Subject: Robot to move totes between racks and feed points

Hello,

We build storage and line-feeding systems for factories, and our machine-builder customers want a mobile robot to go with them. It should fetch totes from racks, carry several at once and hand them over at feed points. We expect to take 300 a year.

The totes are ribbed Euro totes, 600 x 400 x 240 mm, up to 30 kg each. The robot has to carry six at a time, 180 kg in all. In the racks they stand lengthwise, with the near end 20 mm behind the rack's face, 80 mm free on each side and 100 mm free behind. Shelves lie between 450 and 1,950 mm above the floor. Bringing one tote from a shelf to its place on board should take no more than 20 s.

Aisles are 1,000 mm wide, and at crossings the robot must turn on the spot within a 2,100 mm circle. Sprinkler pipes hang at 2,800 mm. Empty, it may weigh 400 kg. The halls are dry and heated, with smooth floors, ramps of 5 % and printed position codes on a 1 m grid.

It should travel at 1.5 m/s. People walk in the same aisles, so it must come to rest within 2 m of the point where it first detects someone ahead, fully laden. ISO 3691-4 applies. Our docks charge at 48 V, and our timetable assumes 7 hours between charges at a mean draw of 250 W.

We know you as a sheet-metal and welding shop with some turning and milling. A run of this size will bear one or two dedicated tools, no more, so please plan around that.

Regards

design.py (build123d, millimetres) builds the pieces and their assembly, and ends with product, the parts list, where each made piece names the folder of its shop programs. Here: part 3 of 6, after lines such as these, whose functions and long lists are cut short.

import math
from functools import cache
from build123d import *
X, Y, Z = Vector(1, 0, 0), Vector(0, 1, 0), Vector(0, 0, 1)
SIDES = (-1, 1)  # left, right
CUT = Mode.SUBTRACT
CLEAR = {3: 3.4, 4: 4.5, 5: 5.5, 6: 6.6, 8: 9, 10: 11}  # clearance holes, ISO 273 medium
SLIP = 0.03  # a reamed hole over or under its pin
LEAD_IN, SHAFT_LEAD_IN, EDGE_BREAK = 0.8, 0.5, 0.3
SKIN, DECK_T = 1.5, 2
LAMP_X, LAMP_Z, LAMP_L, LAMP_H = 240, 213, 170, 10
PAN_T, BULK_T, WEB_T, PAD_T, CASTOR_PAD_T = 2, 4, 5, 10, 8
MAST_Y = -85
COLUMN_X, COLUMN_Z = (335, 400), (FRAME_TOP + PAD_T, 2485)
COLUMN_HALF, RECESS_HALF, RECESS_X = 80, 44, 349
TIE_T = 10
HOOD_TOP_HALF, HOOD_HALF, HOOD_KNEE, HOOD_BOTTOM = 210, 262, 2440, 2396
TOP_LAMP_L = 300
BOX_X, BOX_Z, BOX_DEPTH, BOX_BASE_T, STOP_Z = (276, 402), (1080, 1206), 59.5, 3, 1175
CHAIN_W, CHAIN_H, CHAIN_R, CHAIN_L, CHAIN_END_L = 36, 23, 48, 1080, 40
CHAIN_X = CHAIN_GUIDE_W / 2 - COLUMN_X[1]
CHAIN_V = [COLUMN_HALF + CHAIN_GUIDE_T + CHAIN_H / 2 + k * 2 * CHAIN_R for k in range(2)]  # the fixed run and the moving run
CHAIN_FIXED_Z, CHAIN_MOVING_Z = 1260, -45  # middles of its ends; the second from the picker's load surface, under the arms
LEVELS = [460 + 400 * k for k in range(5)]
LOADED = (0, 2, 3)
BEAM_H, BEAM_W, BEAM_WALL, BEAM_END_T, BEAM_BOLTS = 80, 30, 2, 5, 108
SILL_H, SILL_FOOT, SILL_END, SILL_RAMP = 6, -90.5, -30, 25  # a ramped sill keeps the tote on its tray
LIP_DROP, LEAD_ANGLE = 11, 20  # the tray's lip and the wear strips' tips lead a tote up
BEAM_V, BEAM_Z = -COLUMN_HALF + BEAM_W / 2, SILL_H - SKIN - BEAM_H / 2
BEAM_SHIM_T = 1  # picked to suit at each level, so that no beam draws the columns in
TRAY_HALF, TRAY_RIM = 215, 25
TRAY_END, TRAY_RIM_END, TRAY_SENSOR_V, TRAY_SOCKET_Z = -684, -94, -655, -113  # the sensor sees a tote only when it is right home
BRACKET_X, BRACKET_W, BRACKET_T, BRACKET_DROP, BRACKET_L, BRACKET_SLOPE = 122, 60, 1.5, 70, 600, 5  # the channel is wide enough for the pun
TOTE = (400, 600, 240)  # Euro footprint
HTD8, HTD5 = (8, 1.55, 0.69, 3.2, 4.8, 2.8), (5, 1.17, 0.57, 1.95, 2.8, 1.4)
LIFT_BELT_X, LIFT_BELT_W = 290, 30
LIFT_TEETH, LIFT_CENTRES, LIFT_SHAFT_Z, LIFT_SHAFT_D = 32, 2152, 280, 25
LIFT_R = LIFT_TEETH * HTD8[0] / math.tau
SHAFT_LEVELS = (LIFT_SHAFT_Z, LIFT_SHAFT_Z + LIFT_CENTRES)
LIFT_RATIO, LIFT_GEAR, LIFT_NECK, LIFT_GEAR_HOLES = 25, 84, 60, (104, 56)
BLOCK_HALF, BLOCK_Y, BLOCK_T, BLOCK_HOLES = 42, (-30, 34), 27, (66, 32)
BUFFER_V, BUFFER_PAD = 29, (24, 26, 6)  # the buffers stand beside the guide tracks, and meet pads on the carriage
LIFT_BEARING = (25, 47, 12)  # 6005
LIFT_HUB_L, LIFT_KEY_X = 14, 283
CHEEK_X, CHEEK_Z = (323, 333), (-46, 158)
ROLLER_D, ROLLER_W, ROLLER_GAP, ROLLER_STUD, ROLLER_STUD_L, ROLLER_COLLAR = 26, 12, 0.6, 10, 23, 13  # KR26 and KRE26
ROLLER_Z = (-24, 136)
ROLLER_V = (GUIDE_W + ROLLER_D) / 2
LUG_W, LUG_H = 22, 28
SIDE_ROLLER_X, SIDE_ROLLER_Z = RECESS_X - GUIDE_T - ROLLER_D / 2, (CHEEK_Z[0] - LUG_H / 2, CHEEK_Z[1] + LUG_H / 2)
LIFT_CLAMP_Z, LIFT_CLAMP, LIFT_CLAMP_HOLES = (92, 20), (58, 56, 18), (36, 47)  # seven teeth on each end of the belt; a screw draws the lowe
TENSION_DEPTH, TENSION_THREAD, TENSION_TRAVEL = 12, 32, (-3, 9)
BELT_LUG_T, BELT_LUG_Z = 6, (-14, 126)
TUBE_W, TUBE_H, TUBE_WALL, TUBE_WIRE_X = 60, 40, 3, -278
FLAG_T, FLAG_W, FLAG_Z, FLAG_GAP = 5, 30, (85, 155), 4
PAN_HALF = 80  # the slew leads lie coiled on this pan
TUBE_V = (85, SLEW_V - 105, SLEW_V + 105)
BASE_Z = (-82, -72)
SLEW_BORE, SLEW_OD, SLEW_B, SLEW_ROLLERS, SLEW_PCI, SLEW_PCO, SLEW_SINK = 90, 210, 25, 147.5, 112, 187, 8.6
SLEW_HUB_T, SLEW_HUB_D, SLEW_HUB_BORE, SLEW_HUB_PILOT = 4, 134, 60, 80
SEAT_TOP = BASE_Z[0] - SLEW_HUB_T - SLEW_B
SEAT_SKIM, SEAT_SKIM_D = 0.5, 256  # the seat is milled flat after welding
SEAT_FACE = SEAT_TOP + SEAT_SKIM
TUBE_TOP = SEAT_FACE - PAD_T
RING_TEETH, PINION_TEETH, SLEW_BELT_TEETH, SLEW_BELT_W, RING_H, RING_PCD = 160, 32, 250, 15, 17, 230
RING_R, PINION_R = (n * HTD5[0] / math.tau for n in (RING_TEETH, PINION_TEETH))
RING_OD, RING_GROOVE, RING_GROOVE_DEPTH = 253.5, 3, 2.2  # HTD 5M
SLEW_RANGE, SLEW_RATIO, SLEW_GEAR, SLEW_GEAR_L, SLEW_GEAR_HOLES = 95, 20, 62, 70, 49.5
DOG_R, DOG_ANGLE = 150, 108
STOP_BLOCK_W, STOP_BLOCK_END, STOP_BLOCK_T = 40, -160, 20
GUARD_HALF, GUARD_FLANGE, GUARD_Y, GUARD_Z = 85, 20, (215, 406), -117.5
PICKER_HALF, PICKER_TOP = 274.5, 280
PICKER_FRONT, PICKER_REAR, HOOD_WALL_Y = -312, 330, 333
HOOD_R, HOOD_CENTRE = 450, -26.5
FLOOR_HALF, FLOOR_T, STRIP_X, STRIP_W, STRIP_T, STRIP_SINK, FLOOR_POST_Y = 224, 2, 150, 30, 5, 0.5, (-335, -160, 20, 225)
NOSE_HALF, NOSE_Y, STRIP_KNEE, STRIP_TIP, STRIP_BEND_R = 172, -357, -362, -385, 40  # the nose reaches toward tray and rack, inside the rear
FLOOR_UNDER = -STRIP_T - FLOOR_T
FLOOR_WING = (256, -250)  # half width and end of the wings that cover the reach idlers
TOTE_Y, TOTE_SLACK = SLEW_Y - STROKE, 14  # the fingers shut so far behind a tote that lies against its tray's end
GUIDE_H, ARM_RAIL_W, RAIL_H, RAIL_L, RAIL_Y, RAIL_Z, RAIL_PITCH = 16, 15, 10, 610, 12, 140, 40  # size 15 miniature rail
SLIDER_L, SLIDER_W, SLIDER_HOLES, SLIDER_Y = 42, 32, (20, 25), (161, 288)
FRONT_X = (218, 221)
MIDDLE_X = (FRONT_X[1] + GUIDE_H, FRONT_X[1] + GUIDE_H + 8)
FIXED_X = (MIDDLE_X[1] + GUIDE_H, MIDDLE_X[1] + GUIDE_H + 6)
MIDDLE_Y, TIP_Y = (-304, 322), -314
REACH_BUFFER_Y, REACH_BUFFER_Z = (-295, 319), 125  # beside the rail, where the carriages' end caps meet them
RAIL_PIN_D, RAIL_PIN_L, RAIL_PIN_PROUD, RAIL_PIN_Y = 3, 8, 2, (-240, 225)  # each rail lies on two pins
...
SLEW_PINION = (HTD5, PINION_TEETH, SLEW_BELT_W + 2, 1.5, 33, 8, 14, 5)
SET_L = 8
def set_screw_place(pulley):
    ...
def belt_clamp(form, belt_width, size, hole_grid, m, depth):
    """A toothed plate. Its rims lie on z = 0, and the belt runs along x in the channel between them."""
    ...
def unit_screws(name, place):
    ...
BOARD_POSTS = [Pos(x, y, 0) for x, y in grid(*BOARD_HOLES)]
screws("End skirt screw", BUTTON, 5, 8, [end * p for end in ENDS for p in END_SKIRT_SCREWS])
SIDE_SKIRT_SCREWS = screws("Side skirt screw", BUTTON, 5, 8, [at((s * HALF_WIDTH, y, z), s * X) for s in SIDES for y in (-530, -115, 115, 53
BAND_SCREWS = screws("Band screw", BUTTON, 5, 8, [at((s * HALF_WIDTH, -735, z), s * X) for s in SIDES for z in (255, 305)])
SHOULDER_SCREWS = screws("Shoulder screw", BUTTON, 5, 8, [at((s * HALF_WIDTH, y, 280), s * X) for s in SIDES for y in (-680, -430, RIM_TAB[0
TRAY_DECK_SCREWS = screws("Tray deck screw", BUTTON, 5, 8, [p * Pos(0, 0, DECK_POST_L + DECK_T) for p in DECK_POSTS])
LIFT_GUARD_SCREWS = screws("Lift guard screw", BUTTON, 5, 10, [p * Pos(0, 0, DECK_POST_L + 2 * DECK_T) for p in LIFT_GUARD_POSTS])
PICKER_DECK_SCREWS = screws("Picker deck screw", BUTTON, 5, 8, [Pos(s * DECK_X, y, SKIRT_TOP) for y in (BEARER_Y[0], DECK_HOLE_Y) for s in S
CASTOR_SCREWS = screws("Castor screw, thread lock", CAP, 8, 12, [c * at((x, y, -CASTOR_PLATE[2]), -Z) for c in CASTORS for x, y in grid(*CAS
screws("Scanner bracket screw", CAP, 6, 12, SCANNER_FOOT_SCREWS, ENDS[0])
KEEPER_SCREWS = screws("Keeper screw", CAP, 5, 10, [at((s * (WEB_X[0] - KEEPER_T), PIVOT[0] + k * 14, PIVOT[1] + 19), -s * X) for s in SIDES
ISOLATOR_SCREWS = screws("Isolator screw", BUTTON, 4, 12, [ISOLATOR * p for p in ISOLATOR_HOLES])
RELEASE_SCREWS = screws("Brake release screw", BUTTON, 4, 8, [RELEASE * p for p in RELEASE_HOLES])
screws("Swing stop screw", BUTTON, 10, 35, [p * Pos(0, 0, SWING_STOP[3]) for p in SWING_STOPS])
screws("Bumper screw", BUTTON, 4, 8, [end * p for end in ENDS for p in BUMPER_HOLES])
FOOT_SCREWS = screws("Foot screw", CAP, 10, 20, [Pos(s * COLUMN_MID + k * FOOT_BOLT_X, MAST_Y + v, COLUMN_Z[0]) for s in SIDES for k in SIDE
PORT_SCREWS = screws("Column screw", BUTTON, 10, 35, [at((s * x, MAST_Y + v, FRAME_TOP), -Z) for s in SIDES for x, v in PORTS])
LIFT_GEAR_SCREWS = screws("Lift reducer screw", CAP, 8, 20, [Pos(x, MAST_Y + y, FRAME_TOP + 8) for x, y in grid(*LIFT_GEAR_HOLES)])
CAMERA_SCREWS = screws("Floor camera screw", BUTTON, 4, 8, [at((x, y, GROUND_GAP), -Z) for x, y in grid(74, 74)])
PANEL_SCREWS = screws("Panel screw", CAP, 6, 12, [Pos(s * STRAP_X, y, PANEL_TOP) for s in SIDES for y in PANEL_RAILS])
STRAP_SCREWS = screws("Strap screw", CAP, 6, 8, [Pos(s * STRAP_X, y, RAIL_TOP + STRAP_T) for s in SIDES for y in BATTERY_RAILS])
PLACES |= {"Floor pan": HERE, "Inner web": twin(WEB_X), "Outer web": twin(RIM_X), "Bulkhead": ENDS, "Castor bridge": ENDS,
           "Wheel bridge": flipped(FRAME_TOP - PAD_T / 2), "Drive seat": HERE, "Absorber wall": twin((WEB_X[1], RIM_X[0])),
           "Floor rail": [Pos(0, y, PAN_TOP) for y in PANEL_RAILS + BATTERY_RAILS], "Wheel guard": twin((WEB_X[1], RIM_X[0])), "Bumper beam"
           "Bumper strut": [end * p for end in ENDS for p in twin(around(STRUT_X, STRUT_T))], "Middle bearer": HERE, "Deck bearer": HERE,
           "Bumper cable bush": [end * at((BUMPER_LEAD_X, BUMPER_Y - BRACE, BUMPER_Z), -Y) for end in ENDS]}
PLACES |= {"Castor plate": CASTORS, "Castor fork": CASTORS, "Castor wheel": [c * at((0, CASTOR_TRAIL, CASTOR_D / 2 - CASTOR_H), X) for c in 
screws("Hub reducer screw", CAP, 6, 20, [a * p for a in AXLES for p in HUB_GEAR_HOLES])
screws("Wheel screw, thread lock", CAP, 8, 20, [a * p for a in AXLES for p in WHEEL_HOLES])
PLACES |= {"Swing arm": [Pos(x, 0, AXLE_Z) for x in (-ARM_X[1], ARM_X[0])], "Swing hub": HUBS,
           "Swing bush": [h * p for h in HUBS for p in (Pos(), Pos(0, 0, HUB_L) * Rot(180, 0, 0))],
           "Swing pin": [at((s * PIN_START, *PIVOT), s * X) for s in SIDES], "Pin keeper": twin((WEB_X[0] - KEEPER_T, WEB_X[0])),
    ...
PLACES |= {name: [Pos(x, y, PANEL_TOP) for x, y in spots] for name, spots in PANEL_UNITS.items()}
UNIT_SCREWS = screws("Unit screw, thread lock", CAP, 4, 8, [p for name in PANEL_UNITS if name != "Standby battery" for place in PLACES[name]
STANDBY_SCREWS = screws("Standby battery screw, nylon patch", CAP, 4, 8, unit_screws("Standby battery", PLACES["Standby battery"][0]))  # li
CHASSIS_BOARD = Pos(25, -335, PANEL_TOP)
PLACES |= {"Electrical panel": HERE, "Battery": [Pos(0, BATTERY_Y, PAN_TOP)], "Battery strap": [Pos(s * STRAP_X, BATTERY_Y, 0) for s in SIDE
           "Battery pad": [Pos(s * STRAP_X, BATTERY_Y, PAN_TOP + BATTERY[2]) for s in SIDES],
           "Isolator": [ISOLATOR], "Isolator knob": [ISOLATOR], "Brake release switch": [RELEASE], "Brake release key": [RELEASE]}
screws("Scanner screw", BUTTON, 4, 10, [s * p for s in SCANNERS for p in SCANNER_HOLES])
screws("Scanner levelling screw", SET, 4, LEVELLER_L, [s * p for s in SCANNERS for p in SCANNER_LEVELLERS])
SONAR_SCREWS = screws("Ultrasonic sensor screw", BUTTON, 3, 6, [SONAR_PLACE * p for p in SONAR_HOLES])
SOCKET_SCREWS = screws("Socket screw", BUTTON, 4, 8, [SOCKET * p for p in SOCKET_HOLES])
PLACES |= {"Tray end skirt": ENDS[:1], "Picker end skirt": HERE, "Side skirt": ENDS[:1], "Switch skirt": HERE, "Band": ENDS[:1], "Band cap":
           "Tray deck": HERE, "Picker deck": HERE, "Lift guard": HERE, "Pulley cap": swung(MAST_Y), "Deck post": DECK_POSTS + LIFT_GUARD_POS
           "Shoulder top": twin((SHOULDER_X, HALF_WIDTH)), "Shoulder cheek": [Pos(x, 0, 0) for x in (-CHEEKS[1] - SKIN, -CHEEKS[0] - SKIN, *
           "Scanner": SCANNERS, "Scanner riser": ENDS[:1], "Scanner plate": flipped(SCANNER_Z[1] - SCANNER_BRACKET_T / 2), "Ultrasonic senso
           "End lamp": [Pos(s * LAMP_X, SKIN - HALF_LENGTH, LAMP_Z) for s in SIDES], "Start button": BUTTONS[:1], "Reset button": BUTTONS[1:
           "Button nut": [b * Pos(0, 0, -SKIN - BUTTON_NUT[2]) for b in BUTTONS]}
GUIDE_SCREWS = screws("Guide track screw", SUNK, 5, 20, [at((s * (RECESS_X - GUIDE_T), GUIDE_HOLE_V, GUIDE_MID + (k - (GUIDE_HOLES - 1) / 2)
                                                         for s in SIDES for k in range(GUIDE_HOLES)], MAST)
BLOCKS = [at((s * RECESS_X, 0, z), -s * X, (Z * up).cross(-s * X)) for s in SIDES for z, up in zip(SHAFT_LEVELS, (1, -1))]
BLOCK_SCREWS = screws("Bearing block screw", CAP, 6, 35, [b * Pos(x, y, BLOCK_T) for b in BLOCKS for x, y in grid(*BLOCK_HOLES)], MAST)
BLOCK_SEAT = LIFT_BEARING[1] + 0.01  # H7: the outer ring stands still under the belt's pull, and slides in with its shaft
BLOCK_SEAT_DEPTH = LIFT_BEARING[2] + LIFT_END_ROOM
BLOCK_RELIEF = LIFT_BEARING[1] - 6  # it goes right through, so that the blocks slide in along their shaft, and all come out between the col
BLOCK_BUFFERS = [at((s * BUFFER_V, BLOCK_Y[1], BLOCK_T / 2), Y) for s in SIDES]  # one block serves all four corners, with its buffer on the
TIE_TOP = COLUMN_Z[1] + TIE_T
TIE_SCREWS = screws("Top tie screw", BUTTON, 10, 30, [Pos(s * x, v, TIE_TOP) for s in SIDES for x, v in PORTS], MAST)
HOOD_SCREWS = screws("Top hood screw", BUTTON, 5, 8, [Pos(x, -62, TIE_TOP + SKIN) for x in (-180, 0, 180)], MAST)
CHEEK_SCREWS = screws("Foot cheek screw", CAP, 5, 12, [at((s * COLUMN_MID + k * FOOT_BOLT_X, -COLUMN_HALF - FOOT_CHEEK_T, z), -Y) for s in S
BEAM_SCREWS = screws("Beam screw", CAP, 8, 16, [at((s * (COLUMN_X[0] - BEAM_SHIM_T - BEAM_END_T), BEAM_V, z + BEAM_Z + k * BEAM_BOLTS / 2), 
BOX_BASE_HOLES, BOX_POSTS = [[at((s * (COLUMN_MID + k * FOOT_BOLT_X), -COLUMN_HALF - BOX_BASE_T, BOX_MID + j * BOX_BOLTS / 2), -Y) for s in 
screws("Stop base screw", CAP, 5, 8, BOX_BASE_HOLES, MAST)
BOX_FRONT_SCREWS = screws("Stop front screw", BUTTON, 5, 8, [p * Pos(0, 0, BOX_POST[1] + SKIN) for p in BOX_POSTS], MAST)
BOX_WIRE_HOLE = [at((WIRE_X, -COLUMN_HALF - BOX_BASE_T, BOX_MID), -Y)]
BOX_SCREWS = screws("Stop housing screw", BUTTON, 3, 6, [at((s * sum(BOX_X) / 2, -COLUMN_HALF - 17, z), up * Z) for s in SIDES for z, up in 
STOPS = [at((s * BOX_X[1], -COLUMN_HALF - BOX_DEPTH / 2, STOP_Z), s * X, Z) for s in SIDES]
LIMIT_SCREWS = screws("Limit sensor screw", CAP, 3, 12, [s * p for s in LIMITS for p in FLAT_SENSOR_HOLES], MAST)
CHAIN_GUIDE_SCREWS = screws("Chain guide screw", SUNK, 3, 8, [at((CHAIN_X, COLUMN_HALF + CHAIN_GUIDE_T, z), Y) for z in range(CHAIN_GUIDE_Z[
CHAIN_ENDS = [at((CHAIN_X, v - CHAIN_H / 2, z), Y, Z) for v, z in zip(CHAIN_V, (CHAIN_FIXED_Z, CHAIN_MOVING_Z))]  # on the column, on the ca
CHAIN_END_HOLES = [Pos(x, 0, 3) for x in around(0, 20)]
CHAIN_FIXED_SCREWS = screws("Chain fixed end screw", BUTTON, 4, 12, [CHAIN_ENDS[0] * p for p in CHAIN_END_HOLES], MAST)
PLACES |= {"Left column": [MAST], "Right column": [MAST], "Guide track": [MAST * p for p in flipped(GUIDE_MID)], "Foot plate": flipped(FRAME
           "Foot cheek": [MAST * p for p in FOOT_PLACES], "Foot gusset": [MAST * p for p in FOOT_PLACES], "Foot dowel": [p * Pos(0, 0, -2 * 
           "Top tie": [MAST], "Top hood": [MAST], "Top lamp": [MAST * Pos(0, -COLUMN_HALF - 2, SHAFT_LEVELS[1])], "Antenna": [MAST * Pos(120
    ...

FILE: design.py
@cache
def make_top_tie():
    span = (COLUMN_Z[1], TIE_TOP)
    with BuildPart() as tie:
        slab(Z, span, frame(around(0, 2 * COLUMN_X[1]), around(0, 2 * COLUMN_HALF), 3))
        windows(Z, span, 20, *[((s * 20, s * 250), (-40, 25)) for s in SIDES])  # behind the hood
        holes(TIE_SCREWS, CLEAR[10], TIE_T)
        holes(HOOD_SCREWS, 5, SKIN + TIE_T)
        holes(local(MAST, PLACES["Antenna"]), 12, TIE_T)
    return tie.part


@cache
def make_top_hood():
    v, top = -COLUMN_HALF - 2 - SKIN, TIE_TOP + SKIN
    with BuildPart() as hood:
        folded(X, around(0, 2 * HOOD_HALF), [(-45, top), (v, top), (v, HOOD_BOTTOM), (0, HOOD_BOTTOM)], SKIN)
        for s in SIDES:
            slab(Y, (v, 0), [(s * HOOD_TOP_HALF, top), (s * HOOD_TOP_HALF, top - 8), (s * HOOD_HALF, HOOD_KNEE), (s * HOOD_HALF, top)], CUT)
        slots(Y, (v, v + SKIN), [(0, SHAFT_LEVELS[1])], TOP_LAMP_L, LAMP_H)
        holes(HOOD_SCREWS, CLEAR[5], SKIN)
    return hood.part


@cache
def make_antenna():
    with BuildPart() as puck:
        turned((0, 10), (22, 10, 6), (24, 0), (6, 0), (6, -TIE_T), (0, -TIE_T))
    return puck.part


@cache
def make_stop_base():
    v, (z0, z1) = -COLUMN_HALF, (BOX_Z[0] + SKIN, BOX_Z[1] - SKIN)
    with BuildPart() as base:
        folded(X, (BOX_X[0] + 2, BOX_X[1] - 2), [(v - 25, z0), (v, z0), (v, z1), (v - 25, z1)], BOX_BASE_T)
        holes(right(BOX_BASE_HOLES) + right(BOX_POSTS), CLEAR[5], BOX_BASE_T)
        holes(BOX_WIRE_HOLE, STOP_BUSH[0], BOX_BASE_T)
        holes(right(BOX_SCREWS), 3, 6)
    return base.part


@cache
def make_right_stop_housing():
    (x0, x1), (z0, z1), back, front, gap = BOX_X, BOX_Z, -COLUMN_HALF, -COLUMN_HALF - BOX_DEPTH, 2 * SKIN + 0.5
    with BuildPart() as housing:
        folded(Z, (z0 + gap, z1 - gap), [(x0, back), (x0, front), (x1, front), (x1, back)], SKIN)
        folded(X, (x0 + gap, x1 - gap), [(back, z1), (front, z1), (front, z0), (back, z0)], SKIN)
        holes(right(BOX_SCREWS), CLEAR[3], SKIN)
        holes(right(BOX_FRONT_SCREWS), CLEAR[5], SKIN)
        holes(STOPS[1:], 22.3, SKIN)  # 22 mm panel device
    return housing.part


@cache
def make_left_stop_housing():
    with BuildPart() as housing:
        add(mirror(make_right_stop_housing(), Plane.YZ, Mode.PRIVATE))
    return housing.part


@cache
def make_emergency_stop_body():
    with BuildPart() as body:
        turned((0, -13), (11, -13), (11, 0), (14.75, 0), (14.75, 11, 1.2), (9.15, 11), (9.15, 5), (0, 5))
    return body.part


@cache
def make_emergency_stop_head():
    with BuildPart() as head:
        turned((0, 10.2), (9, 10.2), (9, 20), (20, 20, 1.5), (20, 39, 9.5), (0, 39))
    return head.part


@cache
def make_emergency_stop_nut():
    with BuildPart() as nut:
        turned(*frame((11, 14.5), (-SKIN - 6, -SKIN)))
        holes([Pos(x, y, 0) for x, y in ring(29, 12)], 2.9, 10)
    return nut.part


@cache
def make_emergency_stop_contacts():
    with BuildPart() as contacts:
        slab(Z, (-19, -13), frame(around(0, 29.5), around(0, 29.5), 2))
        for s in SIDES:
            block(around(s * 5, 9.7), around(0, 38), (-47, -19))
    return contacts.part


# ---------------------------------------------------------------- lift drive

LIFT_SHAFTS = [at((0, MAST_Y, z), X, Y) for z in SHAFT_LEVELS]  # z along the shaft, keys on top
LIFT_PULLEYS = [at((s * LIFT_BELT_X, MAST_Y, z), s * X, s * Y) for z in SHAFT_LEVELS for s in SIDES]

LIFT_PULLEY_END = LIFT_BELT_X + LIFT_PULLEY[2] / 2 + LIFT_PULLEY[3]
LIFT_SPACER_L = RECESS_X - BLOCK_T - LIFT_PULLEY_END
LIFT_SPACER = (LIFT_SHAFT_D + 0.2, 31.5, LIFT_SPACER_L)
LIFT_SHAFT_HALF = RECESS_X - BLOCK_T + LIFT_BEARING[2]
LIFT_KEYS = ((-LIFT_KEY_X, 32), (0, 50), (LIFT_KEY_X, 32))
LIFT_MOTOR = at((0, MAST_Y - LIFT_GEAR / 2 - LIFT_NECK, LIFT_SHAFT_Z), Y, Z)
screws("Lift pulley set screw", SET, 5, SET_L, [p * set_screw_place(LIFT_PULLEY) for p in LIFT_PULLEYS])
LIFT_BEARINGS = [MAST * b * Pos(0, 0, BLOCK_T - LIFT_BEARING[2]) for b in BLOCKS]

PLACES |= {"Bearing block": [MAST * b for b in BLOCKS], "Lift bearing outer ring": LIFT_BEARINGS, "Lift bearing inner ring": LIFT_BEARINGS,
           "Lift buffer": [MAST * b * p for b in BLOCKS for p in BLOCK_BUFFERS if (b * p).position.Y > 0], "Lift shaft": LIFT_SHAFTS, "Lift pulley": LIFT_PULLEYS,
           "Lift pulley key": [p * Pos(0, 0, s * LIFT_KEY_X) for p in LIFT_SHAFTS for s in SIDES], "Lift reducer key": LIFT_SHAFTS[:1],
           "Lift spacer": [p * Pos(0, 0, LIFT_PULLEY_END - LIFT_BELT_X) for p in LIFT_PULLEYS], "Lift belt": [at((s * LIFT_BELT_X, MAST_Y, LIFT_SHAFT_Z), X, Z) for s in SIDES],
           "Lift reducer": [Pos(0, MAST_Y, LIFT_SHAFT_Z)], "Lift reducer output": LIFT_SHAFTS[:1], **{f"Lift {n}": [LIFT_MOTOR] for n in ("motor", "rotor", "brake", "encoder")}}


@cache
def make_bearing_block():
    with BuildPart() as housing:
        slab(Z, (0, BLOCK_T), frame(around(0, 2 * BLOCK_HALF), BLOCK_Y, 3))
        holes([Pos(0, 0, BLOCK_T)], BLOCK_SEAT, BLOCK_SEAT_DEPTH)
        chamfer(housing.edges().filter_by(GeomType.CIRCLE).group_by(Axis.Z)[-1].sort_by(SortBy.RADIUS)[-1], LEAD_IN)
        holes([Pos(0, 0, BLOCK_T)], BLOCK_RELIEF, BLOCK_T)
        holes([Pos(x, y, BLOCK_T) for x, y in grid(*BLOCK_HOLES)], CLEAR[6], BLOCK_T)
        holes(BLOCK_BUFFERS, LIFT_BUFFER[2], LIFT_BUFFER[3] + 4)
    return housing.part


def keyed_shaft(d, half, keys):
    w, h, deep = KEYS[d]
    with BuildPart() as shaft:
        rods(HERE, d, (-half, half))
        chamfer(shaft.edges().filter_by(GeomType.CIRCLE), SHAFT_LEAD_IN)
        for z, length in keys:
            slots(Y, (d / 2 - deep, d / 2), [(0, z)], length, w, 90)
    return shaft.part


@cache
def make_lift_shaft():
    return keyed_shaft(LIFT_SHAFT_D, LIFT_SHAFT_HALF, LIFT_KEYS)


@cache
def make_lift_spacer():
    return make_sleeve(*LIFT_SPACER, EDGE_BREAK)


# ---------------------------------------------------------------- beams, trays and totes

SHELVES = [MAST * Pos(0, 0, z) for z in LEVELS]
BEAM_HALF = COLUMN_X[0] - BEAM_SHIM_T - BEAM_END_T
BEAM_END_SIZE = (around(0, BEAM_W), around(0, BEAM_BOLTS + 28))
TRAY_CLIPS = [at((0, v, -SKIN), -Z, Y) for v in (-480, -200)]  # the sensor's lead runs under tray and beam to a plug on the left column
BEAM_CLIPS = [at((x, BEAM_V, BEAM_Z - BEAM_H / 2), -Z, X) for x in (-60, -220)]
PLACES |= {"Beam": SHELVES, "Beam end": [p * Pos(s * (BEAM_HALF + BEAM_END_T / 2), BEAM_V, BEAM_Z) for p in SHELVES for s in SIDES], "Tray": SHELVES,
           "Beam shim": [p * Pos(s * (COLUMN_X[0] - BEAM_SHIM_T / 2), BEAM_V, BEAM_Z) for p in SHELVES for s in SIDES],
           "Tray bracket": [p * Pos(s * BRACKET_X, -COLUMN_HALF, -BRACKET_DROP) * Rot(-BRACKET_SLOPE, 0, 0) for p in SHELVES for s in SIDES],
           "Tray sensor": [p * Pos(0, TRAY_SENSOR_V, -SKIN) for p in SHELVES], "Tray clip": [p * c for p in SHELVES for c in TRAY_CLIPS], "Beam clip": [p * c for p in SHELVES for c in BEAM_CLIPS],
           "Tote": [Pos(0, TOTE_Y, LEVELS[k]) for k in LOADED]}


@cache
def make_beam():
    with BuildPart() as beam:
        slab(X, around(0, 2 * BEAM_HALF), frame(around(BEAM_V, BEAM_W), around(BEAM_Z, BEAM_H), 2 * BEAM_WALL))
        windows(X, around(0, 2 * BEAM_HALF), BEAM_WALL, (around(BEAM_V, BEAM_W - 2 * BEAM_WALL), around(BEAM_Z, BEAM_H - 2 * BEAM_WALL)))
    return beam.part


@cache
def make_beam_end():
    with BuildPart() as plate:
        slab(X, around(0, BEAM_END_T), frame(*BEAM_END_SIZE, 3))
        holes([at((BEAM_END_T / 2, 0, z), X) for z in around(0, BEAM_BOLTS)], CLEAR[8], BEAM_END_T)
        holes([at((BEAM_END_T / 2, 0, 0), X)], 11, BEAM_END_T)  # vent
    return plate.part


@cache
def make_beam_shim():  # its slots pass the screws
    span = around(0, BEAM_SHIM_T)
    with BuildPart() as shim:
        slab(X, span, frame(*BEAM_END_SIZE, 3))
        slots(X, span, [(BEAM_W / 2, z) for z in around(0, BEAM_BOLTS)], BEAM_W + CLEAR[8], CLEAR[8])
    return shim.part


@cache
def make_tray_bracket():
    """A tapered channel, drawn with its sloping web level."""
    a, half = math.radians(BRACKET_SLOPE), BRACKET_W / 2
    rise = BRACKET_DROP - SKIN
    with BuildPart() as bracket:
        folded(Y, (-BRACKET_L, -0.5), [(-half, 2 * rise), (-half, 0), (half, 0), (half, 2 * rise)], BRACKET_T)
        slab(X, (-half, half), [(0, 0), (-rise * math.sin(a), rise * math.cos(a)), (-BRACKET_L, (rise - BRACKET_L * math.sin(a)) / math.cos(a)), (-BRACKET_L, 3 * rise), (0, 3 * rise)], CUT)
    return bracket.part


@cache
def make_tray():
    x, gap, sill = TRAY_HALF + SKIN, 2 * SKIN + 0.5, SILL_H - SKIN
    ramp, lip = SILL_H / math.tan(math.radians(SILL_RAMP)), LIP_DROP / math.tan(math.radians(LEAD_ANGLE))
    with BuildPart() as tray:
        folded(Y, (TRAY_END + gap, TRAY_RIM_END), [(-x, TRAY_RIM), (-x, -SKIN), (x, -SKIN), (x, TRAY_RIM)], SKIN)
        folded(X, (gap - x, x - gap), [(TRAY_END, TRAY_RIM), (TRAY_END, -SKIN), (SILL_FOOT, -SKIN), (SILL_FOOT + ramp, sill), (SILL_END, sill), (SILL_END + lip, sill - LIP_DROP)], SKIN)
        slab(X, (-x, x), [(TRAY_RIM_END, 8), (TRAY_RIM_END, TRAY_RIM), (TRAY_RIM_END - 45, TRAY_RIM)], CUT)  # the rims lead in
        holes([Pos(0, TRAY_SENSOR_V, 0)], 14, SKIN)
    return tray.part


@cache
def make_tray_sensor():
    with BuildPart() as sensor:
        slab(Z, (-8, 0), frame((-15, 15), (-20, 30), 3))
        rods(HERE, 13, (0, 1))
    return sensor.part


@cache
def make_tote():
    width, length, height = TOTE
    with BuildPart() as tote:
        slab(Z, (0, height), frame(around(0, width - 26), around(0, length - 26), 12))
        for span in ((height - 18, height), (height - 70, height - 66), (12, 16)):  # rim and belts
            slab(Z, span, frame(around(0, width), around(0, length), 14))
        with Locations(*[(x, 0, height / 2 + 6) for x in (-178, 0, 178)]):  # ribs
            Box(4, length - 2, height - 16)
        with Locations(*[(0, y, height / 2 + 6) for y in (-278, -140, 0, 140, 278)]):
            Box(width - 2, 4, height - 16)
        windows(Z, (3, height), 10, (around(0, width - 31), around(0, length - 31)))
    return tote.part


# ---------------------------------------------------------------- carriage

MAIN_ROLLERS = [[at((s * CHEEK_X[1], k * ROLLER_V, z), s * X) for s in SIDES for z in ROLLER_Z] for k in SIDES]
SIDE_ROLLERS = [[at((s * SIDE_ROLLER_X, 0, z), Y, Z) for z in SIDE_ROLLER_Z] for s in SIDES]
PLAIN_ROLLERS = [CARRIAGE * p for p in MAIN_ROLLERS[0] + SIDE_ROLLERS[0]]
ECCENTRIC_ROLLERS = [CARRIAGE * p for p in MAIN_ROLLERS[1] + SIDE_ROLLERS[1]]
BELT_BACK = LIFT_R + HTD8[1]
LIFT_CLAMPS, LIFT_TENSIONERS = [[at((s * LIFT_BELT_X, BELT_BACK, z), Y, Z) for s in SIDES] for z in LIFT_CLAMP_Z]
LIFT_CLAMP_SEATS = [c * Pos(x, y, BELT_LUG_T) for pair in zip(LIFT_CLAMPS, LIFT_TENSIONERS) for c in pair for x, y in grid(*LIFT_CLAMP_HOLES)]
screws("Lift clamp screw", CAP, 5, 16, [p * Pos(0, 0, WASHERS[5][2]) for p in LIFT_CLAMP_SEATS], CARRIAGE)
TENSION_HOLE = at((LIFT_CLAMP[0] / 2, 0, -TENSION_DEPTH), X)
screws("Belt tension screw", CAP, 6, 90, [c * TENSION_HOLE for c in LIFT_CLAMPS], CARRIAGE)
CHAIN_MOVING_SCREWS = screws("Chain moving end screw", BUTTON, 4, 8, [CHAIN_ENDS[1] * p for p in CHAIN_END_HOLES], CARRIAGE)
ROLLER_WASHERS = [p * Pos(0, 0, -PAD_T - WASHERS[10][2]) for p in PLAIN_ROLLERS + ECCENTRIC_ROLLERS]
SLEW_OUTER_SCREWS = screws("Slew outer screw", CAP, 8, 25, [Pos(x, y, SEAT_TOP + SLEW_B - SLEW_SINK) for x, y in ring(SLEW_PCO, 12)], PICKER)
RING_SCREWS = screws("Slew pulley screw", CAP, 5, 25, [Pos(x, y, SEAT_TOP + RING_H) for x, y in ring(RING_PCD, 6)], PICKER)
STOP_BLOCK_SCREWS = screws("Stop block screw", CAP, 8, 25, [at((s * 11, STOP_BLOCK_END + 14, TUBE_TOP), -Z) for s in SIDES], PICKER)
TUBE_WIRE_HOLES = [at((TUBE_WIRE_X, s * TUBE_W / 2, 0), s * Y) for s in SIDES]
SEAT_FIXTURE_HOLES = [Pos(s * 112, 112, SEAT_FACE) for s in SIDES]
LOCK_HOLE = [Pos(100, -148, 0)]  # a pin through picker and carriage locks the slew for transport

PLACES |= {"Carriage cheek": [CARRIAGE * p for p in twin(CHEEK_X)], "Carriage tube": [CARRIAGE * Pos(0, v, TUBE_TOP - TUBE_H / 2) for v in TUBE_V], "Slew seat": [PICKER],
           "Roller lug": [CARRIAGE * p for p in SIDE_ROLLERS[0]], "Eccentric roller lug": [CARRIAGE * p for p in SIDE_ROLLERS[1]],
           "Belt lug": [CARRIAGE * p for p in swung(BELT_BACK + BELT_LUG_T / 2)], "Cable bracket": [CARRIAGE], "Limit flag": [CARRIAGE],
           "Buffer pad": [CARRIAGE * Pos(s * (CHEEK_X[0] + BUFFER_PAD[0] / 2), BUFFER_V, z - up * BUFFER_PAD[2] / 2) for s in SIDES for z, up in zip(CHEEK_Z, SIDES)], "Cable pan": [PICKER], "Chain moving end": [CARRIAGE * CHAIN_ENDS[1]],
           "Lift belt clamp": [CARRIAGE * c for c in LIFT_CLAMPS], "Lift belt tensioner": [CARRIAGE * c for c in LIFT_TENSIONERS], "Lift clamp washer": [CARRIAGE * p for p in LIFT_CLAMP_SEATS],
           "Roller stud": PLAIN_ROLLERS, "Roller ring": PLAIN_ROLLERS, "Eccentric roller stud": ECCENTRIC_ROLLERS, "Eccentric roller ring": ECCENTRIC_ROLLERS,
           "Roller washer": ROLLER_WASHERS, "Roller nut": [p * Pos(0, 0, -ROLLER_NUT[2]) for p in ROLLER_WASHERS], "Slew stop block": [PICKER],
           "Tube cable bush": [CARRIAGE * Pos(0, TUBE_V[1], TUBE_TOP - TUBE_H / 2) * p for p in TUBE_WIRE_HOLES]}


@cache
def make_carriage_cheek():
    (z0, z1), under, end = CHEEK_Z, TUBE_TOP - TUBE_H, TUBE_V[2] + TUBE_W / 2 + 5
    with BuildPart() as cheek:
        slab(X, CHEEK_X, [(-46, z0, 8), (50, z0, 6), (50, under, 4), (end, under, 4), (end, TUBE_TOP, 4), (170, TUBE_TOP, 12), (110, z1, 10), (-46, z1, 8)])
        slab(X, CHEEK_X, [(78, -95, 10), (142, -95, 10), (106, 85, 10), (78, 85, 10)], CUT)
        windows(X, CHEEK_X, 0, *[(around(BUFFER_V, BUFFER_PAD[1] + 0.4), around(z, 2 * BUFFER_PAD[2])) for z in CHEEK_Z])  # the buffer pads lie flush
        holes(right(MAIN_ROLLERS[0]), ROLLER_STUD + SLIP, PAD_T)
        holes(right(MAIN_ROLLERS[1]), ROLLER_COLLAR + SLIP, PAD_T)
    return cheek.part


@cache
def make_carriage_tube():
    span = around(0, 2 * CHEEK_X[0])
    with BuildPart() as tube:
        slab(X, span, frame(around(0, TUBE_W), around(0, TUBE_H), 2 * TUBE_WALL))
        windows(X, span, TUBE_WALL, (around(0, TUBE_W - 2 * TUBE_WALL), around(0, TUBE_H - 2 * TUBE_WALL)))
        holes(TUBE_WIRE_HOLES, *TUBE_BUSH)  # vent and cable way
    return tube.part


@cache
def make_slew_seat():
    with BuildPart() as seat:
        slab(Z, (TUBE_TOP, SEAT_FACE), frame((-134, 134), (-168, 134), 20))
        holes([Pos(0, 0, SEAT_FACE)], SEAT_SKIM_D, SEAT_SKIM)
        holes([Pos(0, 0, SEAT_TOP)], SLEW_ROLLERS + 12, PAD_T)
        holes(SLEW_OUTER_SCREWS, 8, 40)
        holes(RING_SCREWS, 5, 40)
        holes(STOP_BLOCK_SCREWS + SEAT_FIXTURE_HOLES, CLEAR[8], PAD_T)
        holes(LOCK_HOLE, 10.5, -TUBE_TOP)
    return seat.part


@cache
def make_slew_stop_block():
    """The dogs meet its sides, the home sensor sees its top, and its hollow face keeps the belt from jumping the fixed pulley's teeth."""
    span = (SEAT_FACE, SEAT_FACE + STOP_BLOCK_T)
    with BuildPart() as stop:
        slab(Z, span, frame(around(0, STOP_BLOCK_W), (STOP_BLOCK_END, -SLEW_OD / 2), 3))
        rods(HERE, round(2 * (RING_R + HTD5[1]) + 0.3, 1), span, CUT)
        holes(STOP_BLOCK_SCREWS, 8, PAD_T + STOP_BLOCK_T)
    return stop.part


def roller_lug(bore):
    with BuildPart() as lug:
        block(around(0, LUG_H), around(0, LUG_W), (-PAD_T, 0))
        holes(HERE, bore + SLIP, PAD_T)
    return lug.part


@cache
def make_roller_lug():
    return roller_lug(ROLLER_STUD)


@cache
def make_eccentric_roller_lug():
    return roller_lug(ROLLER_COLLAR)


@cache
def make_belt_lug():
    span, (fixed, sliding) = (BELT_BACK, BELT_BACK + BELT_LUG_T), [right(LIFT_CLAMP_SEATS)[k:k + 4] for k in (0, 4)]
    with BuildPart() as lug:
        block((LIFT_BELT_X - 31, CHEEK_X[0]), span, BELT_LUG_Z)
        holes(fixed, CLEAR[5], BELT_LUG_T)
        slots(Y, span, [(p.position.X, p.position.Z + sum(TENSION_TRAVEL) / 2) for p in sliding], TENSION_TRAVEL[1] - TENSION_TRAVEL[0] + CLEAR[5], CLEAR[5], 90)
    return lug.part


@cache
def make_cable_bracket():
    """It holds the chain's moving end, below the way of the arms."""
    x, face = -CHEEK_X[1], CHAIN_V[1] - CHAIN_H / 2
    with BuildPart() as bracket:
        folded(Z, (CHAIN_MOVING_Z - 35, CHAIN_MOVING_Z + CHAIN_END_L / 2), [(x, 130), (x, face), (CHAIN_X - CHAIN_W / 2, face)], WEB_T)
        holes(CHAIN_MOVING_SCREWS, 4, 3 + WEB_T)
    return bracket.part


@cache
def make_limit_flag():
    v = COLUMN_HALF + FLAT_SENSOR[2] + FLAG_GAP
    with BuildPart() as flag:
        block((CHEEK_X[1], CHEEK_X[1] + FLAG_W), (v, v + FLAG_T), FLAG_Z)
    return flag.part


@cache
def make_buffer_pad():
    with BuildPart() as pad:
        Box(*BUFFER_PAD)
    return pad.part


PAN_FLOOR = TUBE_TOP - TUBE_H + 2 * TUBE_WALL + SKIN


@cache
def make_cable_pan():
    with BuildPart() as pan:
        block(around(0, 2 * PAN_HALF), around(0, TUBE_V[2] - TUBE_V[1] - TUBE_W), (PAN_FLOOR - SKIN, PAN_FLOOR))
    return pan.part


def lift_clamp(d, depth):
    """A toothed plate with a hole along it for the tension screw."""
    with BuildPart() as clamp:
        add(belt_clamp(HTD8, LIFT_BELT_W, LIFT_CLAMP, LIFT_CLAMP_HOLES, 5, HTD8[1] + HTD8[2]))
        holes([TENSION_HOLE], d, depth)
    return clamp.part


@cache
def make_lift_belt_clamp():
    return lift_clamp(CLEAR[6], LIFT_CLAMP[0])


@cache
def make_lift_belt_tensioner():
    return lift_clamp(6, TENSION_THREAD)


@cache
def make_roller_stud(seat):
    r, end, top = ROLLER_STUD / 2, -ROLLER_STUD_L, 2 * ROLLER_GAP + ROLLER_W
    with BuildPart() as stud:
        turned((0, end), (r - 0.6, end), (r, end + 0.6), (r, 0), (9, 0), (9, 2), (7, 2), (7, top - 2), (9, top - 2), (9, top), (0, top))
        rods(HERE, seat, (1 - PAD_T, 0))
        hexagon(5, (top - 4, top), CUT)
    return stud.part


@cache
def make_roller_ring():
    low, high = ROLLER_GAP, ROLLER_GAP + ROLLER_W
    with BuildPart() as roller:
        turned((7.03, low + 1.5), (9.1, low + 1.5), (9.1, low), (ROLLER_D / 2, low, 0.5), (ROLLER_D / 2, high, 0.5), (9.1, high), (9.1, high - 1.5), (7.03, high - 1.5))
    return roller.part


# ---------------------------------------------------------------- slew

def slew_centres():
    """The distance between fixed pulley and pinion at which the belt is taut."""
    centres = HOOD_WALL_Y
    for _ in range(20):
        a = math.asin((RING_R - PINION_R) / centres)
        centres = (SLEW_BELT_TEETH * HTD5[0] - RING_R * (math.pi + 2 * a) - PINION_R * (math.pi - 2 * a)) / (2 * math.cos(a))
    return centres, a


SLEW_CENTRES, SLEW_LEAN = slew_centres()
SLEW_BELT_Z = SEAT_TOP + RING_H / 2
RING_TURN = 90 - math.degrees(SLEW_LEAN)  # sets a groove where the belt leaves the pulley
PINION_TURN = RING_TURN + math.degrees(SLEW_CENTRES * math.cos(SLEW_LEAN) % HTD5[0] / PINION_R)
SLEW_GEAR_PLACE = Pos(0, SLEW_CENTRES, BASE_Z[1])
SLEW_GEAR_TAPS = [at((x, y, BASE_Z[0] - BASE_Z[1]), -Z) for x, y in grid(SLEW_GEAR_HOLES, SLEW_GEAR_HOLES)]
screws("Slew reducer screw", CAP, 6, 20, [SLEW_GEAR_PLACE * p * Pos(0, 0, WASHERS[6][2]) for p in SLEW_GEAR_TAPS], PICKER)
PINION = PICKER * Pos(0, SLEW_CENTRES, SLEW_BELT_Z) * Rot(0, 0, PINION_TURN) * Rot(0, 180, 0)
screws("Slew pinion set screw", SET, 5, SET_L, [PINION * set_screw_place(SLEW_PINION)])
SLEW_MOTOR = PICKER * SLEW_GEAR_PLACE * at((0, 0, SLEW_GEAR_L), -Z, -Y)
SLEW_INNER_SCREWS = screws("Slew inner screw", CAP, 8, 30, [Pos(x, y, BASE_Z[1]) for x, y in ring(SLEW_PCI, 12)], PICKER)
SLEW_DOGS = [Rot(0, 0, s * DOG_ANGLE) * at((0, -DOG_R, BASE_Z[0]), -Z) for s in SIDES]
screws("Slew dog screw", BUTTON, 10, 30, [p * Pos(0, 0, BIG_STOP[3]) for p in SLEW_DOGS], PICKER)
SENSOR_GAP = 2
SLEW_HOME = at((0, -DOG_R, SEAT_FACE + STOP_BLOCK_T + SENSOR_GAP), -Z)
GUARD_SCREWS = screws("Pinion guard screw", BUTTON, 4, 8, [at((s * (GUARD_HALF + GUARD_FLANGE / 2 + 2), y, BASE_Z[0] - SKIN), -Z) for s in SIDES for y in (340, 390)], PICKER)
SLEW_RING = PICKER * Pos(0, 0, SEAT_TOP)
SLEW_INNER_TAPS = [Pos(x, y, SLEW_B) for x, y in ring(SLEW_PCI, 12)]

PLACES |= {"Slew bearing outer ring": [SLEW_RING], "Slew bearing inner ring": [SLEW_RING], "Slew pulley": [SLEW_RING], "Slew hub": [SLEW_RING * Pos(0, 0, SLEW_B)],
           "Slew belt": [PICKER * Pos(0, 0, SLEW_BELT_Z) * Rot(0, 0, 90)], "Slew pinion": [PINION], "Slew key": [PINION], "Slew reducer": [PICKER * SLEW_GEAR_PLACE],
           "Slew reducer output": [PINION], "Slew home sensor": [PICKER * SLEW_HOME], "Slew reducer washer": [PICKER * SLEW_GEAR_PLACE * p for p in SLEW_GEAR_TAPS],
           "Slew dog": [PICKER * p for p in SLEW_DOGS], "Slew dog sleeve": [PICKER * p for p in SLEW_DOGS], "Pinion guard": [PICKER], **{f"Slew {n}": [SLEW_MOTOR] for n in ("motor", "rotor", "brake", "encoder")}}


@cache
def make_slew_bearing_outer_ring():
    p, c, h = SLEW_ROLLERS / 2 + 0.25, SLEW_B / 2, 7
    with BuildPart() as outer:
        turned((p, 0), (SLEW_OD / 2 - 1, 0), (SLEW_OD / 2, 1), (SLEW_OD / 2, SLEW_B - 1), (SLEW_OD / 2 - 1, SLEW_B), (p, SLEW_B), (p, c + h), (p + h, c), (p, c - h))
        tops = [Pos(x, y, SLEW_B) for x, y in ring(SLEW_PCO, 12)]
        holes(tops, CLEAR[8], SLEW_B)
        holes(tops, 14, SLEW_SINK)
    return outer.part


@cache
def make_slew_bearing_inner_ring():
    p, c, h, r = SLEW_ROLLERS / 2, SLEW_B / 2, 7, SLEW_BORE / 2
    with BuildPart() as inner:  # the row of crossed rollers is one ridge on this ring
        turned((r + 1, 0), (p - 0.25, 0), (p - 0.25, c - h), (p, c - h), (p + h, c), (p, c + h), (p - 0.25, c + h), (p - 0.25, SLEW_B), (r + 1, SLEW_B), (r, SLEW_B - 1), (r, 1))
        holes(SLEW_INNER_TAPS, 8, SLEW_B)
    return inner.part


RING_BORE, RING_FIRST_GROOVE = SLEW_OD + 0.1, RING_TURN + 90


@cache
def make_slew_pulley():
    with BuildPart() as pulley:
        with BuildSketch():
            Circle(RING_OD / 2)
            Circle(RING_BORE / 2, mode=CUT)
            with PolarLocations(RING_OD / 2, RING_TEETH, RING_FIRST_GROOVE):
                SlotOverall(2 * RING_GROOVE_DEPTH, RING_GROOVE, mode=CUT)
            with Locations(*ring(RING_PCD, 6)):
                Circle(CLEAR[5] / 2, mode=CUT)
        extrude(amount=RING_H)
    return pulley.part


SLEW_HUB_SPIGOTS, SLEW_HUB_Z = (SLEW_BORE - 0.04, SLEW_HUB_PILOT - 0.3), (-8, SLEW_HUB_T + 7)

@cache
def make_slew_hub():
    (low, high), (under, top), bore, r, c = [d / 2 for d in SLEW_HUB_SPIGOTS], SLEW_HUB_Z, SLEW_HUB_BORE / 2, SLEW_HUB_D / 2, LEAD_IN
    with BuildPart() as hub:
        turned((bore, under + c), (bore + c, under), (low - c, under), (low, under + c), (low, 0), (r, 0), (r, SLEW_HUB_T), (high, SLEW_HUB_T), (high, top - c), (high - c, top), (bore + c, top), (bore, top - c))
        holes([Pos(x, y, SLEW_HUB_T) for x, y in ring(SLEW_PCI, 12)], CLEAR[8], SLEW_HUB_T)
    return hub.part


@cache
def make_slew_reducer():
    with BuildPart() as housing:
        for span in ((0, 14), (SLEW_GEAR_L - 10, SLEW_GEAR_L)):
            slab(Z, span, frame(around(0, SLEW_GEAR), around(0, SLEW_GEAR), 3))
        rods(HERE, SLEW_GEAR - 2, (0, SLEW_GEAR_L))
        rods(HERE, 40, (-3, 0))
        turned((0, -3), (8.6, -3), (8.6, 19.9), (22.1, 19.9), (22.1, 45.1), (7.1, 45.1), (7.1, SLEW_GEAR_L), (0, SLEW_GEAR_L), mode=CUT)
        holes(SLEW_GEAR_TAPS, 6, 22)
    return housing.part


@cache
def make_slew_reducer_output():
    """It is drawn as the pinion lies: z points down from the middle of the belt."""
    face, d = SLEW_BELT_Z - BASE_Z[1], SLEW_PINION[6]
    shoulder = -SLEW_PINION[2] / 2 - SLEW_PINION[3] - SLEW_PINION[5]
    with BuildPart() as output:
        turned((0, 10), (d / 2 - 0.5, 10), (d / 2, 9.5), (d / 2, shoulder), (8.5, shoulder), (8.5, face - 20), (22, face - 20), (22, face - 45), (0, face - 45))
        slots(Y, (d / 2 - KEYS[d][2], d / 2), [(0, 0)], 16, KEYS[d][0], 90)
    return output.part


@cache
def make_pinion_guard():
    half = [(GUARD_HALF, GUARD_Z), (GUARD_HALF, BASE_Z[0] - SKIN), (GUARD_HALF + GUARD_FLANGE, BASE_Z[0] - SKIN)]
    with BuildPart() as guard:
        folded(Y, GUARD_Y, [(-x, z) for x, z in half[::-1]] + half, SKIN)
        holes(GUARD_SCREWS, CLEAR[4], SKIN)
    return guard.part


# ---------------------------------------------------------------- picker body

BASE_MID = sum(BASE_Z) / 2
FIXED_SCREWS = screws("Fixed arm screw", CAP, 5, 16, [at((s * FIXED_X[1], y, BASE_MID), s * X) for s in SIDES for y in (-290, -170, -50, 70, 190, 310)], PICKER)
ARM_DOWELS = [at((s * FIXED_X[1], y, BASE_MID), s * X) for s in SIDES for y in ARM_DOWEL_Y]
TOTE_SENSORS = [Pos(x, y, FLOOR_UNDER) for x, y in ((0, -200), (-70, -328))]  # one sees a tote on the picker, the other one that overhangs the nose
FLOOR_BUSHES = [Pos(s * FINGER_CHAIN_X, -298, -STRIP_T) for s in SIDES]
COVER_POSTS = [at((s * FIXED_X[1], y, z), s * X) for s in SIDES for y in (-285, 10, 305) for z in (-10, 188) if (y, z) != (10, -10)]
COVER_POST_L = PICKER_HALF - SKIN - FIXED_X[1]
COVER_SCREWS = screws("Side cover screw", BUTTON, 4, 6, [p * Pos(0, 0, COVER_POST_L + SKIN) for p in COVER_POSTS], PICKER)
HOOD_TURNS = (-28, -10, 10, 28)
REAR_SCREWS = screws("Rear cover screw", BUTTON, 4, 10, [Pos(0, HOOD_CENTRE, BASE_MID) * Rot(0, 0, a) * at((0, HOOD_R + SKIN, 0), Y) for a in HOOD_TURNS], PICKER)
FLOOR_POSTS = [Pos(s * STRIP_X, y, BASE_Z[1]) for s in SIDES for y in FLOOR_POST_Y]
FLOOR_POST_L = FLOOR_UNDER - BASE_Z[1]
COVER_POST, FLOOR_POST, BOARD_STANDOFF = (4, COVER_POST_L, 6), (4, FLOOR_POST_L, 8), (3, BOARD_POST, 5)
STRIP_SCREWS = screws("Floor screw", SUNK, 4, 12, [p * Pos(0, 0, -BASE_Z[1] - STRIP_SINK) for p in FLOOR_POSTS], PICKER)
PICKER_UNITS = {"Picker servo drive": [(-75, -105), (-75, 130)], "Picker terminal block": [(100, 10)], "Picker camera": [(0, NOSE_Y + 24)], "Distance sensor": [(80, NOSE_Y + 24)]}
PICKER_UNIT_PLACES = {name: [Pos(x, y, BASE_Z[1]) * Rot(0, 0, 90 * (y > -200)) for x, y in spots] for name, spots in PICKER_UNITS.items()}
PICKER_UNIT_SCREWS = screws("Picker unit screw, nylon patch", CAP, 4, 10, [p for name, places in PICKER_UNIT_PLACES.items() for place in places for p in unit_screws(name, place)], PICKER)
PICKER_BOARD = Pos(85, -125, BASE_Z[1]) * Rot(0, 0, 90)
BOARD_PLACES = [CHASSIS_BOARD, PICKER * PICKER_BOARD]
screws("Board screw", BUTTON, 3, 6, [b * p * Pos(0, 0, BOARD_POST + BOARD[2]) for b in BOARD_PLACES for p in BOARD_POSTS])
REACH_GEAR_SCREWS = screws("Reach reducer screw", CAP, 5, 12, [Pos(x, REACH_SHAFT_Y + y, BASE_Z[1] + 5) for x, y in grid(*REACH_GEAR_HOLES)], PICKER)

PLACES |= {"Picker base": [PICKER], "Picker floor": [PICKER], "Wear strip": [PICKER * p for p in twin(around(STRIP_X, STRIP_W))], "Floor post": [PICKER * p for p in FLOOR_POSTS],
           "Left side cover": [PICKER], "Right side cover": [PICKER], "Cover post": [PICKER * p for p in COVER_POSTS], "Rear cover": [PICKER], "Rear lid": [PICKER],
           "Arm dowel": [PICKER * p * Pos(0, 0, -ARM_DOWEL_L) for p in ARM_DOWELS], "Tote sensor": [PICKER * p for p in TOTE_SENSORS], "Floor cable bush": [PICKER * p for p in FLOOR_BUSHES],
           "IO board": [b * Pos(0, 0, BOARD_POST) for b in BOARD_PLACES], "Board post": [b * p for b in BOARD_PLACES for p in BOARD_POSTS],
           **{name: [PICKER * p for p in places] for name, places in PICKER_UNIT_PLACES.items()}}


def rear_arc(span, r, mode):
    rods([Pos(0, HOOD_CENTRE, 0)], 2 * r, span, mode)


@cache
def make_picker_base():  # its two sides are milled square for the fixed arms
    half = [(FIXED_X[0], HOOD_R), (FIXED_X[0], PICKER_FRONT), (NOSE_HALF, PICKER_FRONT, 3), (NOSE_HALF, NOSE_Y, 6)]
    with BuildPart() as base:
        slab(Z, BASE_Z, half + [(-p[0], *p[1:]) for p in half[::-1]])
        rear_arc(BASE_Z, HOOD_R, Mode.INTERSECT)
        windows(Z, BASE_Z, 12, ((-135, 135), (-302, -192)), ((50, 128), (85, 320)), ((-128, -58), (215, 320)))
        holes([Pos(0, 0, BASE_Z[1])], SLEW_HUB_PILOT, PAD_T)
        holes(SLEW_INNER_SCREWS, CLEAR[8], PAD_T)
        slots(Z, BASE_Z, [(0, SLEW_CENTRES)], 47, 41, 90)  # the slew drive slides to tension its belt
        slots(Z, BASE_Z, [(x, SLEW_CENTRES + y) for x, y in grid(SLEW_GEAR_HOLES, SLEW_GEAR_HOLES)], 13.5, 7.5, 90)
        holes(SLEW_DOGS, 10, PAD_T)
        holes([SLEW_HOME], 12, 2 * PAD_T)
        holes(GUARD_SCREWS, 4, SKIN + PAD_T)
        holes(LOCK_HOLE, 10.5, -BASE_Z[0])
        holes(FIXED_SCREWS, 5, 19)
        holes(ARM_DOWELS, ARM_DOWEL_D - SLIP, ARM_DOWEL_L + 2)
        with Locations(*[p * Pos(0, 0, -ARM_DOWEL_L - 2) for p in ARM_DOWELS]):  # the drill's point
            Cone(0, 0.48 * ARM_DOWEL_D, 0.3 * ARM_DOWEL_D, align=(Align.CENTER, Align.CENTER, Align.MAX), mode=CUT)
        holes(REAR_SCREWS, 4, 13)
        holes(FLOOR_POSTS + PICKER_UNIT_SCREWS, 4, 2 * PAD_T)
        holes(REACH_GEAR_SCREWS, 5, 2 * PAD_T)
        holes([PICKER_BOARD * p for p in BOARD_POSTS], 3, PAD_T)
    return base.part


@cache
def make_picker_floor():
    span = (FLOOR_UNDER, -STRIP_T)
    with BuildPart() as floor:
        slab(Z, span, frame(around(0, 2 * FLOOR_WING[0]), (PICKER_FRONT, PICKER_REAR), 3))
        folded(X, around(0, 2 * NOSE_HALF), [(PICKER_FRONT, -STRIP_T), (NOSE_Y, -STRIP_T), (NOSE_Y, BASE_Z[1] + 1)], FLOOR_T)
        windows(Z, span, 4, *[((s * FLOOR_HALF, s * PICKER_HALF), (FLOOR_WING[1], HOOD_R)) for s in SIDES])  # the middle arms' legs run here
        holes(STRIP_SCREWS, CLEAR[4], 10)
        holes(FLOOR_BUSHES, *FLOOR_BUSH)
        rods(TOTE_SENSORS, 14, (0, FLOOR_T), CUT)
        for name in ("Picker camera", "Distance sensor"):
            holes([at((PICKER_UNITS[name][0][0], NOSE_Y, BASE_Z[1] + 0.6 * UNITS[name][2]), -Y)], UNITS[name][0] / 2 + 8, FLOOR_T)
    return floor.part


@cache
def make_wear_strip():
    drop = (STRIP_KNEE - STRIP_TIP) * math.tan(math.radians(LEAD_ANGLE))
    with BuildPart() as strip:
        folded(X, around(STRIP_X, STRIP_W), [(PUSHER_Y[0], 0), (STRIP_KNEE, 0), (STRIP_TIP, -drop)], STRIP_T, STRIP_BEND_R)
        holes(right(STRIP_SCREWS), CLEAR[4], STRIP_T)
        countersinks(right(STRIP_SCREWS), 4, STRIP_SINK)
    return strip.part


@cache
def make_right_side_cover():
    x, front, gap = PICKER_HALF, PICKER_FRONT - 4, 2 * SKIN + 0.5
    with BuildPart() as cover:
        folded(Y, (front + gap, PICKER_REAR), [(x, BASE_Z[0]), (x, PICKER_TOP), (TRAY_HALF - 3, PICKER_TOP), (TRAY_HALF - 3, PICKER_TOP - 30)], SKIN)
        folded(Z, (BASE_Z[0], PICKER_TOP - gap), [(x - 16.5, front), (x, front), (x, PICKER_REAR)], SKIN)
        slab(Y, (front, front + SKIN), frame((NOSE_HALF + 2, x - 10), (BASE_Z[0], FLOOR_UNDER - 2)))  # it shuts off the reach idler
        holes(right(COVER_SCREWS), CLEAR[4], SKIN)
    return cover.part


@cache
def make_left_side_cover():
    with BuildPart() as cover:
        add(mirror(make_right_side_cover(), Plane.YZ, Mode.PRIVATE))
    return cover.part


HOOD_SPAN = 37  # degrees to each side


@cache
def make_rear_cover():
    span, far = (BASE_Z[0], PICKER_TOP), 2 * HOOD_R
    with BuildPart() as cover:
        rear_arc(span, HOOD_R + SKIN, Mode.ADD)
        rear_arc(span, HOOD_R, CUT)
        slab(Z, span, [(0, HOOD_CENTRE), *[(s * far * math.tan(math.radians(HOOD_SPAN)), HOOD_CENTRE + far) for s in SIDES]], Mode.INTERSECT)
        holes(REAR_SCREWS, CLEAR[4], 2 * SKIN)
    return cover.part


@cache
def make_rear_lid():
    with BuildPart() as lid:
        folded(X, around(0, 2 * 255), [(HOOD_R, PICKER_TOP), (HOOD_WALL_Y, PICKER_TOP), (HOOD_WALL_Y, -STRIP_T)], SKIN)
        rear_arc((-STRIP_T, PICKER_TOP), HOOD_R, Mode.INTERSECT)
    return lid.part


# ---------------------------------------------------------------- telescopic arms

FIXED_RAILS = [at((s * FIXED_X[0], RAIL_Y, RAIL_Z), -s * X, Y) for s in SIDES]  # x along the rail, z away from its seat
MIDDLE_RAILS = [at((s * MIDDLE_X[0], RAIL_Y, RAIL_Z), -s * X, Y) for s in SIDES]
RAIL_SEAT = RAIL_H - 4.5
RAIL_HOLES = [Pos(k * RAIL_PITCH, 0, RAIL_SEAT) for k in range(-7, 8)]
RAIL_SCREWS = [RAIL_HOLES[k] for k in (0, 2, 4, 6, 8, 9, 12, 13)]  # those that the carriages leave free
SLIDERS = [Pos(y - RAIL_Y, 0, 0) for y in SLIDER_Y]
SLIDER_TAPS = [Pos(x, y, GUIDE_H) for x, y in grid(*SLIDER_HOLES)]
MIDDLE_T, FRONT_T = MIDDLE_X[1] - MIDDLE_X[0], FRONT_X[1] - FRONT_X[0]
FIXED_RAIL_SCREWS = screws("Fixed rail screw", CAP, 3, 10, [r * p for r in FIXED_RAILS for p in RAIL_SCREWS], PICKER)
MIDDLE_RAIL_SCREWS = screws("Middle rail screw", CAP, 3, 12, [r * p for r in MIDDLE_RAILS for p in RAIL_SCREWS], PICKER)
MIDDLE_SCREWS = screws("Middle arm screw", CAP, 3, 12, [r * c * p * Pos(0, 0, MIDDLE_T) for r in FIXED_RAILS for c in SLIDERS for p in SLIDER_TAPS], PICKER)
FRONT_SCREWS = screws("Front arm screw", SUNK, 3, 6, [r * c * p * Pos(0, 0, FRONT_T) for r in MIDDLE_RAILS for c in SLIDERS for p in SLIDER_TAPS], PICKER)
FIXED_BUFFERS = [at((s * FIXED_X[0], y, REACH_BUFFER_Z), -s * X) for s in SIDES for y in REACH_BUFFER_Y]
MIDDLE_BUFFERS = [at((s * MIDDLE_X[0], REACH_BUFFER_Y[0], REACH_BUFFER_Z), -s * X) for s in SIDES]
REACH_BUFFERS = FIXED_BUFFERS + MIDDLE_BUFFERS
FIXED_PINS, MIDDLE_PINS = [[at((s * x, y, RAIL_Z - (ARM_RAIL_W + RAIL_PIN_D) / 2), -s * X) for s in SIDES for y in RAIL_PIN_Y] for x in (FIXED_X[0], MIDDLE_X[0])]
screws("Reach buffer screw", BUTTON, 4, 16, [p * Pos(0, 0, SMALL_STOP[3]) for p in REACH_BUFFERS], PICKER)
TIE_BAR_T = 4
TIE_BAR_SCREWS = screws("Arm tie screw", CAP, 4, 12, [at((s * LOOP_X, MIDDLE_Y[1] + TIE_BAR_T, RAIL_Z + k * 20), Y) for s in SIDES for k in SIDES], PICKER)
PUSHER_SCREWS = screws("Pusher screw, thread lock", BUTTON, 3, 6, [at((s * FRONT_X[1], PUSHER_Y[1] - 6, z), s * X) for s in SIDES for z in (PUSHER_Z[0] + 12, PUSHER_Z[1] - 12)], PICKER)

REACH_SHAFT = at((0, REACH_SHAFT_Y, REACH_SHAFT_Z), X, Y)
REACH_PULLEYS = [at((s * REACH_BELT_X, REACH_SHAFT_Y, REACH_SHAFT_Z), s * X, s * Y) for s in SIDES]
REACH_IDLERS = [Pos(0, -REACH_CENTRES, 0) * p for p in REACH_PULLEYS]
REACH_KEYS = ((-REACH_KEY_X, 20), (0, 25), (REACH_KEY_X, 20))
screws("Reach pulley set screw", SET, 5, SET_L, [p * set_screw_place(REACH_PULLEY) for p in REACH_PULLEYS], PICKER)
REACH_MOTOR = PICKER * at((0, REACH_SHAFT_Y - REACH_GEAR / 2 - REACH_NECK, REACH_SHAFT_Z), Y, Z)
FLANGE_UNITS = [at((s * FIXED_X[0], REACH_SHAFT_Y, REACH_SHAFT_Z), -s * X, Y) for s in SIDES]
